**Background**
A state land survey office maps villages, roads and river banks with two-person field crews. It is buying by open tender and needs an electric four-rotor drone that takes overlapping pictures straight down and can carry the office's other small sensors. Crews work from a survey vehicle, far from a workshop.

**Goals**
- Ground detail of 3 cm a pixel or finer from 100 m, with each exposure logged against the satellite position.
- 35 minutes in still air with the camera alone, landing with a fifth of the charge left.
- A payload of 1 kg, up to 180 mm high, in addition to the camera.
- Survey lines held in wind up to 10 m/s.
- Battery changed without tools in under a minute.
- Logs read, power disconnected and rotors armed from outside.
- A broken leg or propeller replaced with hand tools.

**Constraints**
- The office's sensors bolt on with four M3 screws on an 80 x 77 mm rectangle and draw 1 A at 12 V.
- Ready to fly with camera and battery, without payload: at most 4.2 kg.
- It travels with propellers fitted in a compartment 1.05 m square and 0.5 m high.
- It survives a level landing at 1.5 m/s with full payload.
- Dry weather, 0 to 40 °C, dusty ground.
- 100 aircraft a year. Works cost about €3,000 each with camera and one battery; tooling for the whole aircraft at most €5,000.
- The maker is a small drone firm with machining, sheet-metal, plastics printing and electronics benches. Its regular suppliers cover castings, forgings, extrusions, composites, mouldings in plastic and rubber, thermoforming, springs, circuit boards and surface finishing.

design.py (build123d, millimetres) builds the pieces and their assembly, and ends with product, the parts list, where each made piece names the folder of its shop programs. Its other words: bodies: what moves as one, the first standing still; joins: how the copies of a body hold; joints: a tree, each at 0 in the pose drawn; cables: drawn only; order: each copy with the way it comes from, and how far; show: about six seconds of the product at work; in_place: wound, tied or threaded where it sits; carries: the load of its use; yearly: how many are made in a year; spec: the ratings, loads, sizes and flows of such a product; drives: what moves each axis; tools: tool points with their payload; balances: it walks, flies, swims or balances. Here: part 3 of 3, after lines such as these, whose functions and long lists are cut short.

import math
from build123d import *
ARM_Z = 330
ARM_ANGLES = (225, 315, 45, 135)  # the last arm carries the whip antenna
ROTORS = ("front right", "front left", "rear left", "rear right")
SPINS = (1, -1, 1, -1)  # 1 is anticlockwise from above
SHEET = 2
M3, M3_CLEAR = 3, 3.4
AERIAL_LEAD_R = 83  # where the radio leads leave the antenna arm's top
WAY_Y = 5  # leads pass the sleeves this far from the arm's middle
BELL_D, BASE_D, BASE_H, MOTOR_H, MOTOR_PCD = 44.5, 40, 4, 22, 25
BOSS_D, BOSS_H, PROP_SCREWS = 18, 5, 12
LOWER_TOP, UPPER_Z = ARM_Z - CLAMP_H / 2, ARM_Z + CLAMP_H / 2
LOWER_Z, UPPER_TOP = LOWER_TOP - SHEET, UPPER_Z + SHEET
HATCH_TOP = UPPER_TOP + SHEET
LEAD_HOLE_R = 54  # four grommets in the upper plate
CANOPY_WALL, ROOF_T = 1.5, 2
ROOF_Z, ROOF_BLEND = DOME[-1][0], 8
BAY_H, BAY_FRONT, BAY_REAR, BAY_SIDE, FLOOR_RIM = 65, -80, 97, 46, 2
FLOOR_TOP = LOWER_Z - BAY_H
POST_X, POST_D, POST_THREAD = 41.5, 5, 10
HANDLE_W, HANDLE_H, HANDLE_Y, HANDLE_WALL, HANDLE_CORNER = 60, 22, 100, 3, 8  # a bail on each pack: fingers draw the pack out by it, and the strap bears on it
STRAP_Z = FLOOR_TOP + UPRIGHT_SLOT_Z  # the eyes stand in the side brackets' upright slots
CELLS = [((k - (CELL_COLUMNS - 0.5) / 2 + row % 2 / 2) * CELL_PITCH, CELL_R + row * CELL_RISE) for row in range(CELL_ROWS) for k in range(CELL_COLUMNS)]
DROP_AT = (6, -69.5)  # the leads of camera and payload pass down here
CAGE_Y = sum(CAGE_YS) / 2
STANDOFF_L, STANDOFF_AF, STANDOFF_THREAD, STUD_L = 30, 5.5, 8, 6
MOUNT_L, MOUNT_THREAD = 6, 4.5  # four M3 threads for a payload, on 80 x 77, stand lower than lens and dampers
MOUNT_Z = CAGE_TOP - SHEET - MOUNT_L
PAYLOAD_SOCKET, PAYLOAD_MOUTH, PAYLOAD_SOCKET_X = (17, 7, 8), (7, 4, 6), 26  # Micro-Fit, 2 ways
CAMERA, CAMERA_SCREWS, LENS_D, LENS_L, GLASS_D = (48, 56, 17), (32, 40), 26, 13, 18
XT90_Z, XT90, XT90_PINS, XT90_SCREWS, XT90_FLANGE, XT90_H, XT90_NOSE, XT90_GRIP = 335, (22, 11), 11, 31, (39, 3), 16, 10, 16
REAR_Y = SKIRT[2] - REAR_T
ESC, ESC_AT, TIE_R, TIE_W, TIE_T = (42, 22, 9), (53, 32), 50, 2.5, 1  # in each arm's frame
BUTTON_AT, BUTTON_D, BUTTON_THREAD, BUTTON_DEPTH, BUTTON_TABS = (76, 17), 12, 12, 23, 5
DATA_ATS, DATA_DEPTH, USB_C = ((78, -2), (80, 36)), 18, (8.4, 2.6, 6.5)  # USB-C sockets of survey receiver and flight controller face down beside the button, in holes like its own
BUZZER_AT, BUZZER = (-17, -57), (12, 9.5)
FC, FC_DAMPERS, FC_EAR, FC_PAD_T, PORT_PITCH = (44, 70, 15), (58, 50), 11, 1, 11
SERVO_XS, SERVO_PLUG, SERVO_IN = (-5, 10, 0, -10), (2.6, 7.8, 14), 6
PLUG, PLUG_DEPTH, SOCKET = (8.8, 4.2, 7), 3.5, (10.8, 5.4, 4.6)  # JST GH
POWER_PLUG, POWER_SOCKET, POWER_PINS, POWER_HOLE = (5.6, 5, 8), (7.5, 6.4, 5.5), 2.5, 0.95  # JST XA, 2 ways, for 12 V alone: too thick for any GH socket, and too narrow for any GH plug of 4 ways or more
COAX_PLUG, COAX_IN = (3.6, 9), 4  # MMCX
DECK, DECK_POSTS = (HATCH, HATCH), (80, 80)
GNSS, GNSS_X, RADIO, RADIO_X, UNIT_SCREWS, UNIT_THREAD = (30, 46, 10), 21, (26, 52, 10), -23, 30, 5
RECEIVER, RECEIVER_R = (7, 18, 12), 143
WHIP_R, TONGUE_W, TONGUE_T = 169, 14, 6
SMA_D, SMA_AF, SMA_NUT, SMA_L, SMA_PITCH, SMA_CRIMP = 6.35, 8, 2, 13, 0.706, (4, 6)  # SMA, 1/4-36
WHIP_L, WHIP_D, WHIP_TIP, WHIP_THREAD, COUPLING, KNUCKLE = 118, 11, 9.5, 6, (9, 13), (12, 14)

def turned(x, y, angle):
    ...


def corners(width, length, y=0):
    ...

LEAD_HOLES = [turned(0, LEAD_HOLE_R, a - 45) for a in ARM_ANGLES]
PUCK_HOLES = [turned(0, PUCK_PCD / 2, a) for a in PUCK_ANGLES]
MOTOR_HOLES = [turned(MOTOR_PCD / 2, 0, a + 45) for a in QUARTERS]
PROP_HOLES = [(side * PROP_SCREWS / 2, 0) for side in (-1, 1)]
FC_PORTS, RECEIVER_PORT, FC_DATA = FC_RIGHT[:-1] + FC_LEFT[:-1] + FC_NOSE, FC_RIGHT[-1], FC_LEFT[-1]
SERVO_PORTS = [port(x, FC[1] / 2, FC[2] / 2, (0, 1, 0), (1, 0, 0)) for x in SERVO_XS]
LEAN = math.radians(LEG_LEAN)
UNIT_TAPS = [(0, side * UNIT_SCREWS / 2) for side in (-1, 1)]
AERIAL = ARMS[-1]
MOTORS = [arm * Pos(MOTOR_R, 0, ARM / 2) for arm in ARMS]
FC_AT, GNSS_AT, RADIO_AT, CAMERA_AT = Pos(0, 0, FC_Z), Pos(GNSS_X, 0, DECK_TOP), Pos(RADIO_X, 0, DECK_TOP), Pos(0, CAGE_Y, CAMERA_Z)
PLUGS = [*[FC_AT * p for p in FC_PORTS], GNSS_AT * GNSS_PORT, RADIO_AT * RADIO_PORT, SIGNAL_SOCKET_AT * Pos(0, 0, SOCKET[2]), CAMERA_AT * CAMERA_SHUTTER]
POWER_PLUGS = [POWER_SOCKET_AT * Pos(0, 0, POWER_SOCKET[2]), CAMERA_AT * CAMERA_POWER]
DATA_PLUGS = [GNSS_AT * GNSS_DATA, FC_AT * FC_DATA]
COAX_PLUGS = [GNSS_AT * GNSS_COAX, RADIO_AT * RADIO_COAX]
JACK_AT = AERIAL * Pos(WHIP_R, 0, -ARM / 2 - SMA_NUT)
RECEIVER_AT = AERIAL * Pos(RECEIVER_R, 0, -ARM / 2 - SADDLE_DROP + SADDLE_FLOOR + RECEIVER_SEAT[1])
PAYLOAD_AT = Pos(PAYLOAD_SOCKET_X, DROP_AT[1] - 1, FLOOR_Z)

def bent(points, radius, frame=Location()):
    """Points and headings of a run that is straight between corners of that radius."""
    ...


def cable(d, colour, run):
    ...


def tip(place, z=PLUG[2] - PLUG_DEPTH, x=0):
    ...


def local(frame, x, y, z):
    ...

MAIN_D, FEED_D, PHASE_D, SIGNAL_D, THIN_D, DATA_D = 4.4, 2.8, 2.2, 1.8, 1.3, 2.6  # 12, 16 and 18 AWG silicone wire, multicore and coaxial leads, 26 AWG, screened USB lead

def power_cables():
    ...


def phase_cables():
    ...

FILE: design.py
def signal_cables():
    buzzer_port, radio_port, power_port, gnss_port, button_port, shutter_port, compass_port, gnss, radio, board_fc, camera_shutter = map(tip, PLUGS)
    board_camera, camera_power = (tip(p, POWER_PLUG[2] - PLUG_DEPTH) for p in POWER_PLUGS)
    receiver_port, gnss_data, fc_data = map(tip, [FC_AT * RECEIVER_PORT, *DATA_PLUGS])
    fc_z, unit_z, low, mid, r = buzzer_port.Z, gnss.Z, HATCH_TOP + 5, ARM_Z + 8, 6
    out = []
    for (x, y), place in zip(LEAD_HOLES, SERVO_PORTS):  # throttle signals
        end = tip(FC_AT * place, SERVO_PLUG[2] - SERVO_IN)
        under = [] if y > 1 else [(x, y, low), (end.X, y + 12 * (y < -1), low), (end.X, end.Y + 7, low), (end.X, end.Y + 7, fc_z)]
        out.append(cable(THIN_D, "white", bent([(x, y, LOWER_TOP + ESC[2]), *(under or [(x, y, fc_z)]), end], 4.5)))
    side_x = LEAD_HOLE_R
    out.append(cable(SIGNAL_D, "red", bent([board_fc, (board_fc.X, board_fc.Y, mid), (side_x, -2.2, mid), (side_x, -2.2, fc_z - 3), (40, power_port.Y, fc_z), power_port], r)))
    out.append(cable(SIGNAL_D, "black", bent([gnss, (49, 0, unit_z), (49, 0, fc_z), gnss_port], r)))
    out.append(cable(SIGNAL_D, "black", bent([radio, (-49, 0, unit_z), (-49, 0, fc_z), radio_port], r)))
    for side in (-1, 1):
        x, y = BUTTON_AT[0], BUTTON_AT[1] + side * BUTTON_TABS / 2
        out.append(cable(THIN_D, "red" if side < 0 else "black", bent([(x, y, LOWER_Z + BUTTON_DEPTH), (x, y, fc_z - 10), (45, button_port.Y + side, fc_z), button_port + (0, side, 0)], r)))
        x, y, z = BUZZER_AT[0] - BUZZER[0] / 2, BUZZER_AT[1], UPPER_TOP + BUZZER[1] - 2 + side
        out.append(cable(THIN_D, "red" if side < 0 else "black", bent([(x, y, z), (-44, y + 5, fc_z - 3 + side), (-44, buzzer_port.Y, fc_z + side), buzzer_port + (0, 0, side)], r)))
    for (x, y), end in zip(DATA_ATS, (gnss_data, fc_data)):
        out.append(cable(DATA_D, "grey", bent([(x, y, LOWER_Z + DATA_DEPTH), (x, y, low), (side_x, end.Y, end.Z), end], 3 * DATA_D)))
    drop_y, pitch = PAYLOAD_AT.position.Y, SIGNAL_D + 0.2
    left, middle, right = (DROP_AT[0] + k * pitch for k in (-1, 0, 1))
    payload = local(PAYLOAD_AT, -PAYLOAD_SOCKET[0] / 2, 0, pitch - PAYLOAD_SOCKET[2])
    bow = [(drop_y, LOWER_Z - SHEET), (BAY_FRONT + 2 * SHEET, LOWER_Z - 10), (BAY_FRONT + 2 * SHEET, FLOOR_TOP + 10), (drop_y, FLOOR_TOP + SHEET)]  # clear of the pack's nose
    for x, head, tail in (
            (left, [board_camera - (1, 0, 0), (board_camera.X - 1, board_camera.Y, mid + 1), (board_camera.X - 1, -62, mid), (left, drop_y, mid)],
             [(left, drop_y, camera_power.Z + 2), (camera_power.X, -45, camera_power.Z), camera_power]),
            (middle, [shutter_port, (PORT_PITCH, -48, fc_z), (middle, drop_y - 3.5, fc_z - 3), (middle, drop_y - 3.5, mid - 4), (middle, drop_y, LOWER_TOP + 5)],
             [(middle, drop_y, camera_shutter.Z + 2), (camera_shutter.X, -45, camera_shutter.Z), camera_shutter]),
            (right, [board_camera + (1, 0, 0), (board_camera.X + 1, board_camera.Y, mid + 1), (board_camera.X + 1, -58, mid), (right, drop_y, mid)], [(right, drop_y, payload.Z), payload])):
        out.append(cable(SIGNAL_D, "black", bent(head + [(x, y, z) for y, z in bow] + tail, r)))
    gnss_coax, radio_coax = (tip(p, COAX_PLUG[1] - COAX_IN) for p in COAX_PLUGS)
    high, wide = ROOF_Z - ROOF_T - r, DECK_POSTS[0] / 2  # loops under the roof let the canopy be lifted clear and unplugged
    loop = [(pitch, 0, ROOF_Z - ROOF_T), (pitch, 0, high), (wide, 0, high), (wide, wide, high), (-wide, wide, high), (-wide, -wide, high), (gnss_coax.X - 20, -45, unit_z), (gnss_coax.X, -45, unit_z), gnss_coax]
    out.append(cable(SIGNAL_D, "black", bent(loop, r)))
    high, wide = high - pitch, wide - 2 * pitch
    loop = [(-pitch, 0, ROOF_Z - ROOF_T), (-pitch, 0, high), (-wide, 0, high), (-wide, wide, high), (wide, wide, high), (wide, -wide, high), (compass_port.X, -52, high), (compass_port.X, -52, fc_z), compass_port]
    out.append(cable(SIGNAL_D, "black", bent(loop, r)))
    coax = [(AERIAL_LEAD_R, 1.9, 44), (AERIAL_LEAD_R, 1.9, -6), (95, 2.2, -6), (108, WAY_Y, -3), (156, WAY_Y, 2.5), (WHIP_R, 0, 2.5)]
    out.append(cable(SIGNAL_D, "black", bent([radio_coax, (radio_coax.X, 50, unit_z), *[local(AERIAL, *p) for p in coax], tip(JACK_AT, SMA_NUT + SMA_CRIMP[1])], r)))
    for y, colour in ((-THIN_D, "red"), (0, "black"), (THIN_D, "white")):  # the control receiver's 5 V, ground and signal
        lead = [(RECEIVER_R, y, 0), (120, y - 1, -2), (102, y - 1, -5.5), (AERIAL_LEAD_R, y - 1, -5.5), (AERIAL_LEAD_R, y - 1, fc_z - ARM_Z)]
        ends = [(-44 - y, receiver_port.Y - y, fc_z), receiver_port - (0, y, 0)]
        out.append(cable(THIN_D, colour, bent([local(RECEIVER_AT, 0, y, RECEIVER[2]), *[local(AERIAL, *p) for p in lead], *ends], r)))
    return out


# ================================================================ product
def named(piece, *numbers):
    return [f"{piece}-{n}" for n in numbers]


def run_of(piece, first, count):
    return named(piece, *range(first, first + count))


def taps(points, z0, z1, d=M3, pitch=0.5, male=False):
    return [{"male": male, "d": d, "pitch": pitch, "from": [x, y, z0], "to": [x, y, z1]} for x, y in points]


def made(folder, material, finish):
    return {"folder": folder, "material": material, "finish": finish}


def bought(name, material, finish, grams, **more):
    return {"bought": name, "material": material, "finish": finish, "grams": grams, **more}


def standard(name):
    return {"bought": name, "finish": "stainless steel"}


def put(names, way=(0, 0, 1), travel=60):
    return {"put": [names] if isinstance(names, str) else names, "from": list(way), "travel": travel}


def first(name):
    return {"put": [name]}


AXIS = [(0, 0)]
BELOW = (0, 0, -1)
LAMINATE, ALUMINIUM, HARD_ALUMINIUM = "phenolic laminate", "aluminium 6061-T6", "aluminium 7075-T6"
CARBON, NYLON, PANEL = "#242424 plastic", "#2b2b2b plastic", "#3d3d3c plastic"
MOTOR = "brushless outrunner motor 4008, 380 KV, 25.2 V 22 A, shaft 4"
PACK = "lithium-ion battery pack 6S3P 21700, 21.6 V 15 Ah, 120 A peak, sleeved, with protection board, 80 A fuse and thermistor"
MAPPER = "compact survey camera 16 MP, 1/2.3 inch sensor, 12 V 5 W, with fixed 5 mm lens"
STRAP = "hook-and-loop cinch strap of 20 mm webbing, in two halves with sewn eyes, with steel ring"
ARM_NAMES = named("Arm", 1, 2, 3) + ["Antenna arm-1"]
PROP_NAMES = ["Propeller CCW-1", "Propeller CW-1", "Propeller CCW-2", "Propeller CW-2"]
OUTWARD = [(*turned(1, 0, angle), 0) for angle in ARM_ANGLES]
ACROSS = [(*turned(0, 1, angle), 0) for angle in ARM_ANGLES]
DOWN_LEG = [(*turned(math.sin(LEAN), 0, angle), -math.cos(LEAN)) for angle in ARM_ANGLES]
PLUG_HOSTS = ["Flight controller-1"] * len(FC_PORTS) + ["Survey receiver-1", "Telemetry radio-1", "Signal socket-1", "Camera-1"]


def stator_parts(n):
    return [f"Motor {part}-{n}" for part in ("base", "stator", "windings")] + run_of("Motor bearing outer ring", 2 * n - 1, 2)


def rotor_parts(n):
    return [f"Motor {part}-{n}" for part in ("bell", "shaft", "clip", "flux ring", "magnets", "rim")] + run_of("Motor bearing inner ring", 2 * n - 1, 2)


def plug_in(n):
    return put(f"Signal plug-{n}", Plane(PLUGS[n - 1]).z_dir, 8)


def arm_steps(n):
    """An arm is built aside, laid on the dowels of its two clamps, and bolted down before the next."""
    out, across = OUTWARD[n - 1], ACROSS[n - 1]
    clamps = (2 * n - 1, 2 * n)
    return [{"group": f"seat {n}", "steps": [first(f"Motor seat-{n}"), put(run_of("Motor sleeve", 4 * n - 3, 4), BELOW, 30)]},
            {"group": f"arm {n}", "steps": [
                first(ARM_NAMES[n - 1]), put(named("Crush sleeve", *clamps), BELOW, 30), put(f"Arm grommet-{n}", across, 10),
                *([put("Saddle sleeve-1", BELOW, 25), put("Aerial grommet-1", travel=10), put("Receiver grommet-1", BELOW, 10)] if n == 4 else []),
                put([f"@seat {n}"], out, 30), put(f"Seat pin-{n}", travel=25), put(stator_parts(n) + rotor_parts(n), travel=20), put(run_of("Motor screw", 4 * n - 3, 4), BELOW, 30)]},
            *[step for k in clamps for step in ({"group": f"clamp {k}", "steps": [first(f"Arm clamp-{k}"), put(f"Dowel pin-{k}", travel=20)]}, put([f"@clamp {k}"]))],
            put([f"@arm {n}"]), put(named("Clamp cap", *clamps)), put(run_of("Clamp bolt", 4 * n - 3, 4), BELOW, 80), put(run_of("Bullet plug", 3 * n - 2, 3), out, 7)]


def leg_steps(n):
    return [{"group": f"leg {n}", "steps": [first(f"Leg bracket-{n}"), put(f"Leg-{n}", DOWN_LEG[n - 1], 40), put(f"Foot-{n}", DOWN_LEG[n - 1], 25)]}, put([f"@leg {n}"], BELOW, 20)]


product = {
    "name": "Survey quadcopter",
    "yearly": 100,
    "pieces": {
        "Lower plate": made("lower_plate", ALUMINIUM, "black anodised"), "Upper plate": made("upper_plate", ALUMINIUM, "black anodised"),
        "Hatch": made("hatch", LAMINATE, CARBON), "Deck": made("deck", LAMINATE, CARBON), "Controller tray": made("controller_tray", LAMINATE, CARBON),
        "Bay floor": made("bay_floor", LAMINATE, PANEL), "Bay front": made("bay_front", LAMINATE, PANEL),
        "Bay side": made("bay_side", LAMINATE, PANEL), "Side bracket": made("side_bracket", LAMINATE, PANEL),
        "Cage plate": made("cage_plate", LAMINATE, CARBON), "Camera tray": made("camera_tray", LAMINATE, CARBON),
        "Arm": made("arm", ALUMINIUM, "black anodised"), "Antenna arm": made("antenna_arm", ALUMINIUM, "black anodised"),
        "Arm clamp": made("arm_clamp", HARD_ALUMINIUM, "black anodised"), "Clamp cap": made("clamp_cap", HARD_ALUMINIUM, "black anodised"),
        "Propeller adapter": made("propeller_adapter", ALUMINIUM, "red anodised"), "Propeller cap": made("propeller_cap", ALUMINIUM, "red anodised"),
        "Motor seat": made("motor_seat", "PA12", CARBON), "Motor sleeve": made("motor_sleeve", HARD_ALUMINIUM, "black anodised"),
        "Battery guide left": made("battery_guide_left", "PA12", NYLON), "Battery guide right": made("battery_guide_right", "PA12", NYLON),
        "Battery handle": made("battery_handle", "PA12", NYLON), "Rear panel": made("rear_panel", "PA12", NYLON),
        "Leg bracket": made("leg_bracket", "PA12", NYLON), "Radio saddle": made("radio_saddle", "PA12", NYLON),
        "Canopy": made("canopy", "PA12", "#3fa5f7 paint"), "Foot": made("foot", "rubber EPDM", "black rubber"),
        "Battery stop": made("battery_stop", "foam", "black foam"), "Battery pad": made("battery_pad", "foam", "black foam"), "Controller pad": made("controller_pad", "foam", "black foam"),
        "Power board": made("power_board", "FR4", "green"),
        "Leg": bought("pultruded carbon tube 8 x 6, length 345", "carbon fibre", CARBON, 11.8),
        "Motor base": bought(MOTOR, "aluminium 7075", "aluminium", 12, threads=taps(MOTOR_HOLES, 0, BASE_H)),
        "Motor stator": bought(MOTOR, "silicon steel", "steel", 38), "Motor windings": bought(MOTOR, "copper", "copper", 26),
        "Motor bearing outer ring": bought(MOTOR, "bearing steel", "steel", 0.7), "Motor bearing inner ring": bought(MOTOR, "bearing steel", "steel", 0.3),
        "Motor shaft": bought(MOTOR, "hardened steel", "steel", 2.4), "Motor clip": bought(MOTOR, "spring steel", "blackened steel", 0.1),
        "Motor bell": bought(MOTOR, "aluminium 7075", "aluminium", 8.3, threads=taps(PROP_HOLES, MOTOR_H, MOTOR_H - BOSS_H)),
        "Motor flux ring": bought(MOTOR, "steel", "blackened steel", 7.3), "Motor magnets": bought(MOTOR, "neodymium", "nickel", 8.4), "Motor rim": bought(MOTOR, "aluminium 7075", "aluminium", 2),
        "Propeller CCW": bought("carbon propeller 17 x 5.5, anticlockwise, balanced", "carbon fibre", CARBON, 26), "Propeller CW": bought("carbon propeller 17 x 5.5, clockwise, balanced", "carbon fibre", CARBON, 26),
        "Speed controller": bought("brushless speed controller 40 A, 25.2 V, sleeved, with settable current and speed limits", "circuit board", "black plastic", 26),
        "Flight controller": bought("flight controller 5 V 2.5 W, with gyroscopes, accelerometers, barometer and USB", "circuit board in a case", "dark grey plastic", 48),
        "Survey receiver": bought("dual-frequency satellite receiver 5 V 1 W, with logger, event input and USB", "circuit board in a case", "aluminium", 26, threads=taps(UNIT_TAPS, 0, UNIT_THREAD)),
        "Telemetry radio": bought("telemetry radio 900 MHz, 5 V 1 W", "circuit board in a case", "black plastic", 22, threads=taps(UNIT_TAPS, 0, UNIT_THREAD)),

        "Control receiver": bought("waterproof control receiver 2.4 GHz, 5 V 0.3 W, potted, with ceramic antenna and fixed lead", "circuit board in resin", "black plastic", 3),
        "Antenna puck": bought("dual-frequency satellite patch antenna 64 x 12 with compass, 5 V 0.1 W, with both leads", "ceramic in a case", "black plastic", 58, threads=taps(PUCK_HOLES, 0, UNIT_THREAD)),
        "Antenna jack": bought("SMA bulkhead jack with coaxial lead", "brass", "gold", 4, threads=taps(AXIS, 0, -SMA_L, SMA_D, SMA_PITCH, True)),
        "Jack nut": bought("SMA nut 1/4-36", "brass", "nickel", 0.4, threads=taps(AXIS, 0, SMA_NUT, SMA_D, SMA_PITCH)),
        "Whip antenna": bought("whip antenna 900 MHz, SMA", "wire in a sheath", "black plastic", 12, threads=taps(AXIS, 0, -WHIP_THREAD, SMA_D, SMA_PITCH)),
        "Camera": bought(MAPPER, "circuit board in a case", "black anodised", 72, threads=taps(corners(*CAMERA_SCREWS), 0, UNIT_THREAD)), "Camera glass": bought(MAPPER, "glass", "clear", 2),
        "Battery wrap": bought(PACK, "cell holder and shrink sleeve", "#17191d plastic", 110), "Battery end": bought(PACK, "nickel strip on fibre board", "#17191d plastic", 25),
        "Battery protection board": bought(PACK, "circuit board in a sleeve", "#17191d plastic", 40), "Battery cell": bought(PACK, "steel", "#6f9e6a plastic", 70),
        "Battery strap": bought(STRAP, "fabric", "black fabric", 2.6), "Strap tab": bought(STRAP, "fabric", "black fabric", 1.4),
        "Strap ring": bought(STRAP, "stainless steel 304", "stainless steel", 2.5),
        "Data socket": bought("sealed USB-C panel socket for a 12 mm hole, with screened lead", "PA6", "black plastic", 4, threads=taps(AXIS, 0, BUTTON_THREAD, BUTTON_D, 0.75, True)),
        "Arming button": bought("arming button for a 12 mm hole, momentary, 2 A", "stainless steel 304", "stainless steel", 5.8, threads=taps(AXIS, 0, BUTTON_THREAD, BUTTON_D, 0.75, True)),
        "Button nut": bought("panel nut M12x0.75", "brass", "nickel", 1.1, threads=taps(AXIS, 0, 3, BUTTON_D, 0.75)),
        "Buzzer": bought("buzzer 5 V 30 mA, 12 x 9.5", "PBT", "black plastic", 2),
        "XT90 socket": bought("XT90 panel socket, 90 A", "PA6", "yellow plastic", 11), "XT90 plug": bought("XT90-S anti-spark plug, 90 A", "PA6", "yellow plastic", 9),
        "XT30 socket": bought("XT30 board socket, 30 A", "PA6", "yellow plastic", 1), "XT30 plug": bought("XT30 plug, 30 A", "PA6", "yellow plastic", 1),
        "Bullet plug": bought("bullet plug 3.5, 40 A", "brass", "gold", 0.5), "Coax plug": bought("MMCX coaxial plug", "brass", "gold", 0.5),
        "Signal socket": bought("JST GH board socket, 6 ways", "PA6", "white plastic", 0.2), "Signal plug": bought("JST GH plug, 6 ways", "PA6", "white plastic", 0.1),
        "Receiver plug": bought("JST GH plug, 3 ways", "PA6", "white plastic", 0.1), "Payload socket": bought("Micro-Fit lead socket, 2 ways, 5 A, keyed", "PA6", "black plastic", 0.8),
        "Power socket": bought("JST XA board socket, 2 ways, 3 A", "PA6", "white plastic", 0.3), "Power plug": bought("JST XA plug, 2 ways, 3 A", "PA6", "white plastic", 0.2),
        "Data plug": bought("JST GH plug, 4 ways", "PA6", "white plastic", 0.1),
        "Servo plug": bought("servo plug, 3 ways, keyed", "PA6", "black plastic", 0.3),
        "Cable tie": bought("cable tie 2.5 x 100, nylon, 80 N", "pa66", "black plastic", 0.3, flexible=True),
        "Damper": bought("hollow silicone vibration damper ball 13 x 8, 30 Shore A, for 5 mm holes", "silicone", "#303030 rubber", 0.4),
        "Arm grommet": bought("rubber grommet for a 12 mm hole, 12 x 8, 1 mm panel", "rubber", "black rubber", 0.9),
        "Plate grommet": bought("rubber grommet for a 12 mm hole, 12 x 8, 2 mm panel", "rubber", "black rubber", 0.9),
        "Aerial grommet": bought("thin-lipped rubber grommet, hole 10, bore 7, flange 13, for 1 mm sheet", "rubber", "black rubber", 0.4),
        "Receiver grommet": bought("thin-lipped rubber grommet, hole 10, bore 7, flange 13, for 1 mm sheet", "rubber", "black rubber", 0.4),
        "Bay grommet": bought("rubber grommet for a 12 mm hole, 12 x 8, 2 mm panel", "rubber", "black rubber", 0.9),
        "Bay post": bought("aluminium round standoff M3 x 65, outside 5", "aluminium", "black anodised", 3.1, threads=taps(AXIS, 0, POST_THREAD) + taps(AXIS, BAY_H, BAY_H - POST_THREAD)),
        "Cage post": bought("hexagon standoff M3 x 30, female-female, 5.5 across flats, brass", "brass", "brass", 5.9, threads=taps(AXIS, 0, STANDOFF_THREAD) + taps(AXIS, STANDOFF_L, STANDOFF_L - STANDOFF_THREAD)),
        "Deck post": bought("brass pillar M3 x 30 with a 6 mm stud, tapped 8 deep", "brass", "brass", 6.6, threads=taps(AXIS, 0, STANDOFF_THREAD) + taps(AXIS, STANDOFF_L, STANDOFF_L + STUD_L, male=True)),
        "Payload mount": bought("male-female hexagon standoff M3 x 6 + 6, 5.5 across flats, steel", "steel", "blackened steel", 1.3, threads=taps(AXIS, 0, MOUNT_THREAD) + taps(AXIS, MOUNT_L, MOUNT_L + STUD_L, male=True)),
        "Crush sleeve": bought("aluminium round spacer M3 x 25, plain, outside 6", "aluminium", "black anodised", 1.3),
        "Saddle sleeve": bought("aluminium round spacer M3 x 19, plain, outside 6", "aluminium", "black anodised", 1),
        "Seat pin": bought("slotted spring pin ISO 8752 3 x 20, stainless", "stainless spring steel 301", "blackened steel", 0.66),
        "Leg washer": bought("large washer ISO7093 M3, 9 x 0.8, stainless", "stainless steel 304", "stainless steel", 0.35),
        "Clamp bolt": standard("ISO7380 M3x20"), "Frame screw": standard("ISO7380 M3x8"), "Leg bolt": standard("ISO7380 M3x35"), "Saddle screw": standard("ISO7380 M3x25"),
        "Propeller screw": standard("ISO7380 M3x14"), "Board bolt": standard("ISO7380 M3x6"), "Socket bolt": standard("ISO7380 M3x12"), "Panel screw": standard("ISO7380 M3x8"),
        "Plate screw": standard("ISO7380 M3x8"), "Canopy screw": standard("ISO7380 M3x8"), "Unit screw": standard("ISO7380 M3x6"), "Motor screw": standard("ISO4762 M3x10"),
        "Lock nut": standard("ISO10511 M3"), "Dowel pin": standard("ISO2338 3x8"), "Threaded insert": {"bought": "INSERT M3x6"}, "Clinch nut": {"bought": "CLINCH M3"}, "Board spacer": {"bought": "STANDOFF M3x6"},
    },
    "bodies": {"frame": ["Lower plate-1"], **{f"{name} rotor": rotor_parts(n) + [PROP_NAMES[n - 1], f"Propeller adapter-{n}", f"Propeller cap-{n}"] + run_of("Propeller screw", 2 * n - 1, 2) for n, name in enumerate(ROTORS, 1)}},
    # screws without a lock nut go in with medium thread locker, which the joins leave out; the propeller screws are bought with a nylon locking patch instead
    # "glue" is toughened epoxy on abraded, primed faces of arms and legs; under pads, stops, handle, speed controllers, receiver, payload socket and buzzer it is adhesive tape
    # each leg's flange is bedded on its arm in polyurethane, so that it bears all over whatever the nylon creeps; a wire cuts the film when a leg is changed
    "joins": [
        *[join for n, arm in enumerate(ARM_NAMES, 1) for join in (
            [f"Motor seat-{n}", arm, "glue"], [f"Seat pin-{n}", arm, "press"], [f"Seat pin-{n}", f"Motor seat-{n}", "press"], [f"Arm grommet-{n}", arm, "snap"],
            *[[sleeve, arm, "glue"] for sleeve in run_of("Crush sleeve", 2 * n - 1, 2)], *[[sleeve, f"Motor seat-{n}", "glue"] for sleeve in run_of("Motor sleeve", 4 * n - 3, 4)],
            *[[f"Dowel pin-{k}", f"Arm clamp-{k}", "press"] for k in (2 * n - 1, 2 * n)], [f"Board spacer-{n}", "Lower plate-1", "press"], [f"Leg-{n}", f"Leg bracket-{n}", "glue"], [f"Leg bracket-{n}", arm, "glue"], [f"Foot-{n}", f"Leg-{n}", "press"],
            [f"Threaded insert-{n}", "Canopy-1", "press"], [f"Speed controller-{n}", "Lower plate-1", "glue"], [f"Cable tie-{n}", f"Speed controller-{n}", "tie"],
            [f"XT30 socket-{n}", "Power board-1", "solder"], [f"XT30 plug-{n}", f"XT30 socket-{n}", "press"], [f"Servo plug-{n}", "Flight controller-1", "press"],
            [f"Plate grommet-{n}", "Upper plate-1", "snap"], [f"Damper-{n}", "Cage plate-1", "snap"], [f"Damper-{n}", "Camera tray-1", "snap"],
            [f"Clinch nut-{n}", "Upper plate-1", "press"], [f"Damper-{n + 4}", "Hatch-1", "snap"], [f"Damper-{n + 4}", "Controller tray-1", "snap"],
            *[[plug, f"Speed controller-{n}", "press"] for plug in run_of("Bullet plug", 3 * n - 2, 3)])],
        *[[f"Signal plug-{n}", host, "press"] for n, host in enumerate(PLUG_HOSTS, 1)],
        *[join for n in (1, 2) for join in ([f"Battery stop-{n}", "Bay front-1", "glue"], [f"Threaded insert-{n + 5}", "Rear panel-1", "press"])],
        *[[pad, "Lower plate-1", "glue"] for pad in run_of("Battery pad", 1, 4)], ["Battery pad-5", "Battery guide left-1", "glue"], ["Battery pad-6", "Battery guide right-1", "glue"],
        ["Battery handle-1", "Battery wrap-1", "glue"], ["Strap tab-1", "Bay post-7", "tie"], ["Battery strap-1", "Bay post-8", "tie"], ["Strap tab-1", "Strap ring-1", "tie"], ["Battery strap-1", "Strap ring-1", "tie"],
        ["Signal socket-1", "Power board-1", "solder"], ["Power socket-1", "Power board-1", "solder"], ["Power plug-1", "Power socket-1", "press"], ["Power plug-2", "Camera-1", "press"],
        ["Data plug-1", "Survey receiver-1", "press"], ["Data plug-2", "Flight controller-1", "press"],
        ["Coax plug-1", "Survey receiver-1", "press"], ["Coax plug-2", "Telemetry radio-1", "press"], ["XT90 plug-1", "XT90 socket-1", "press"],
        ["Aerial grommet-1", "Antenna arm-1", "snap"], ["Receiver grommet-1", "Antenna arm-1", "snap"], ["Bay grommet-1", "Lower plate-1", "snap"], ["Plate grommet-5", "Bay floor-1", "snap"],
        ["Saddle sleeve-1", "Antenna arm-1", "glue"], ["Threaded insert-5", "Radio saddle-1", "press"], ["Receiver plug-1", "Flight controller-1", "press"], ["Control receiver-1", "Radio saddle-1", "glue"], ["Buzzer-1", "Upper plate-1", "glue"],
        ["Controller pad-1", "Controller tray-1", "glue"], ["Flight controller-1", "Controller pad-1", "glue"], ["Payload socket-1", "Bay floor-1", "glue"],
        ["Camera glass-1", "Camera-1", "glue"], ["Battery protection board-1", "Battery wrap-1", "glue"],  # cemented and taped, as camera and pack are sold
    ],
    "joints": [{"name": name, "type": "hinge", "on": "frame", "moves": f"{name} rotor", "at": list(motor.position), "axis": [0, 0, 1]} for name, motor in zip(ROTORS, MOTORS)],
    # 380 KV gives 0.025 N m an ampere: 14 A lasting, 22 A peak; the speed controllers are set to 22 A and, a fifth below the arms' 88 Hz, to 4200 rpm, where the propeller takes 0.36 N m
    # with full payload a rotor hovers at 3600 rpm and 0.26 N m; at 4200 rpm it lifts 15.7 N, and the four draw about 36 A at 21.6 V, 44 A at 18 V
    "drives": [{"joint": name, "by": [f"Motor base-{n}", f"Motor bell-{n}"], "rated": 0.35, "peak": 0.55, "speed": 4200 * 6, "brake": False} for n, name in enumerate(ROTORS, 1)],
    # a payload bolts under the cage's posts: with an opening round the lens it flies with the camera, without one it is the sensor in the camera's stead
    "tools": [{"on": "Payload mount-1", "at": [0, CAGE_Y, MOUNT_Z], "payload_kg": 1}],
    "balances": True,
    # Supply rails
    #   21.6 V (18 to 25.2), 88 A peak at most: battery with its slow 80 A fuse, XT90 plug on the rear panel (the hard disconnect), 12 AWG pair, power board with its current shunts
    #   21.6 V, 22 A peak each: power board, XT30 plug, 16 AWG pair, speed controller 40 A, three bullet plugs, 18 AWG phase leads through the arm, motor
    #     as on other multirotors these four branches have no fuse, which would stop a rotor in flight; each speed controller limits its own current
    #   5 V, 2 A at most: 2 A fuse, the board's first converter, 6-way lead that also carries the voltage and current readings, flight controller
    #   5 V 0.5 A from the flight controller: survey receiver, compass, telemetry radio, control receiver and buzzer, each over its own lead
    #   12 V 1.4 A: 2 A fuse, the board's second converter, 2-way XA plug, which fits no other rail, two leads down the front of the bay, camera (0.4 A) and payload socket (1 A)
    #   the pack is charged outside the aircraft; the flight controller lands it at 18 V, before the protection board cuts off at 15 V
    # Signals
    #   each speed controller takes its throttle from the flight controller over a servo lead; it senses the rotor by back-EMF and brakes it electrically
    #   the arming button goes to the flight controller's safety input, which blocks all four outputs; the control receiver's stop channel does the same in flight
    #   the shutter lead triggers the camera and brings back its exposure pulse, which the flight controller passes to the survey receiver
    #   the compass sits in the puck, 70 above the battery's leads, and has its own four-core lead to the flight controller
    #   the control receiver's lead is potted in, and is drawn through the antenna arm by its small plug
    #   two USB leads run from survey receiver and flight controller to the sockets under the lower plate, where the logs are read with the canopy on
    #   coaxial leads: puck to survey receiver, with a loop that lets the canopy lift; radio to whip, through the antenna arm
    "cables": power_cables() + phase_cables() + signal_cables(),
    # leads are drawn through before their ends are closed in; the battery socket's are soldered to the board on the bench, and the two go in together; the steps leave the leads out
    # the strap's eyes go onto the rear posts in the guides' gaps, together with the guides; its steps are the closing: the ring is laid on the handle and the tail drawn through
    "order": [
        first("Lower plate-1"), put(run_of("Board spacer", 1, 4), BELOW), put("Bay grommet-1", travel=10),
        put(run_of("Bay post", 1, 8), BELOW), put(run_of("Plate screw", 1, 8)), put(["Arming button-1"] + named("Data socket", 1, 2), BELOW), put(run_of("Button nut", 1, 3)),
        put(run_of("Speed controller", 1, 4)), {"put": run_of("Cable tie", 1, 4), "in_place": "tied"},
        *[step for n in (1, 2, 3, 4) for step in arm_steps(n)],
        {"group": "board", "steps": [first("Power board-1"), put(run_of("XT30 socket", 1, 4)), put(["Signal socket-1", "Power socket-1"])]},
        {"group": "rear panel", "steps": [first("Rear panel-1"), put(named("Threaded insert", 6, 7), BELOW), put("XT90 socket-1", (0, -1, 0), 20),
                                          put(named("Socket bolt", 1, 2), (0, 1, 0), 20), put(named("Lock nut", 9, 10), (0, -1, 0), 30)]},
        put(["@board", "@rear panel"]), put(run_of("Board bolt", 1, 4)), put(named("Panel screw", 1, 2), BELOW), put(run_of("XT30 plug", 1, 4)), plug_in(10), put("Power plug-1", travel=8),
        {"group": "upper plate", "steps": [first("Upper plate-1"), put(run_of("Clinch nut", 1, 4), BELOW), put(run_of("Plate grommet", 1, 4), travel=10), put("Buzzer-1")]},
        put(["@upper plate"]), put(run_of("Frame screw", 1, 16)),
        {"group": "hatch", "steps": [first("Hatch-1"), put(run_of("Damper", 5, 4), travel=15), put("Controller tray-1", travel=15)]},
        put(["@hatch"]), put(run_of("Deck post", 1, 4)),
        put("Controller pad-1"), put("Flight controller-1"), *[plug_in(n) for n in range(1, 8)], put("Data plug-2", (1, 0, 0), 8), put(run_of("Servo plug", 1, 4), (0, 1, 0), 10),
        {"group": "deck", "steps": [first("Deck-1"), put(["Survey receiver-1", "Telemetry radio-1"]), put(run_of("Unit screw", 8, 4), BELOW)]},
        put(["@deck"]), put(run_of("Plate screw", 21, 4)), plug_in(8), plug_in(9), put("Data plug-1", (1, 0, 0), 8), put("Coax plug-1", (0, -1, 0), 8), put("Coax plug-2", (0, 1, 0), 8),
        {"group": "bay front", "steps": [first("Bay front-1"), put(named("Battery stop", 1, 2), (0, 1, 0), 20)]},
        {"group": "left guide", "steps": [first("Battery guide left-1"), put("Battery pad-5", (-1, 0, 0), 10)]},
        {"group": "right guide", "steps": [first("Battery guide right-1"), put("Battery pad-6", (1, 0, 0), 10)]},
        put(run_of("Battery pad", 1, 4), BELOW, 80), put(["@left guide", "@right guide"], BELOW, 80), put(["@bay front"], BELOW, 80), put(named("Bay side", 1, 2) + named("Side bracket", 1, 2), BELOW, 80),
        {"group": "bay floor", "steps": [first("Bay floor-1"), put("Plate grommet-5", travel=10), put(run_of("Cage post", 1, 4), BELOW), put(run_of("Plate screw", 17, 4))]},
        put(["@bay floor"], BELOW), put(run_of("Plate screw", 9, 8), BELOW), put("Payload socket-1", BELOW),
        {"group": "camera on its tray", "steps": [first("Camera tray-1"), put(["Camera-1", "Camera glass-1"]), put(run_of("Unit screw", 4, 4), BELOW)]},
        {"group": "cage", "steps": [first("Cage plate-1"), put(run_of("Damper", 1, 4), travel=15), put(["@camera on its tray"], travel=25)]},
        put(["@cage"], BELOW), put(run_of("Payload mount", 1, 4), BELOW), put("Power plug-2", (0, -1, 0), 8), plug_in(11),
        *[step for n in (1, 2, 3, 4) for step in leg_steps(n)], put(run_of("Leg bolt", 1, 8)),
        *[{"put": run_of(piece, 2 * n - 1, 2), "path": [[0, 0, -10], [40 * v for v in across]]} for piece in ("Leg washer", "Lock nut") for n, across in enumerate(ACROSS, 1)],
        {"group": "saddle", "steps": [first("Radio saddle-1"), put("Threaded insert-5"), put("Control receiver-1"), put("Antenna jack-1"), put("Jack nut-1", BELOW)]},
        put(["@saddle"], BELOW), put("Saddle screw-1"), put("Receiver plug-1", (-1, 0, 0), 8), put("Whip antenna-1", BELOW, 20),
        {"group": "canopy", "steps": [first("Canopy-1"), put(run_of("Threaded insert", 1, 4), BELOW), put("Antenna puck-1"), put(run_of("Unit screw", 1, 3), BELOW, 100)]},
        put(["@canopy"], travel=100), put(run_of("Canopy screw", 1, 4), BELOW),
        {"group": "pack", "steps": [put(["Battery wrap-1", "Battery protection board-1"] + named("Battery end", 1, 2) + run_of("Battery cell", 1, len(CELLS))), put("Battery handle-1", (0, 1, 0), 30)]},
        put(["@pack"], (0, 1, 0), 180), put("Strap ring-1", (0, 1, 0), 20), {"put": ["Battery strap-1", "Strap tab-1"], "in_place": "tied"}, put("XT90 plug-1", (0, 1, 0), 20),
        put(run_of("Propeller adapter", 1, 4)), put(PROP_NAMES), put(run_of("Propeller cap", 1, 4)), put(run_of("Propeller screw", 1, 8)),
    ],
    "show": [{"move": {name: spin * turns[k % 2] * 360 for k, (name, spin) in enumerate(zip(ROTORS, SPINS))}, "seconds": seconds, "steady": True}
             for turns, seconds in (((1, 1), 1.5), ((5, 5), 2), ((9, 7), 1.5), ((11, 11), 1.5))],
    "spec": {
        "grams": 3700,
        "volts": 21.6,
        "loads": [{"on": f"Motor seat-{n}", "newtons": 24.5, "way": [0, 0, 1], "at": list(MOTORS[n - 1].position)} for n in (1, 4)] + [  # the thrust that 22 A would give without the speed limit, on each kind of arm
            {"on": "Battery handle-1", "newtons": 60, "way": [0, 1, 0], "at": [0, HANDLE_Y - HANDLE_WALL, STRAP_Z]},  # a hand draws the pack
            {"on": "XT90 socket-1", "newtons": 60, "way": [0, -1, 0], "at": [0, REAR_Y, XT90_Z]}],  # a hand pushes the plug home
    },
    "carries": [{"on": run_of("Payload mount", 1, 4), "newtons": 10}],
}
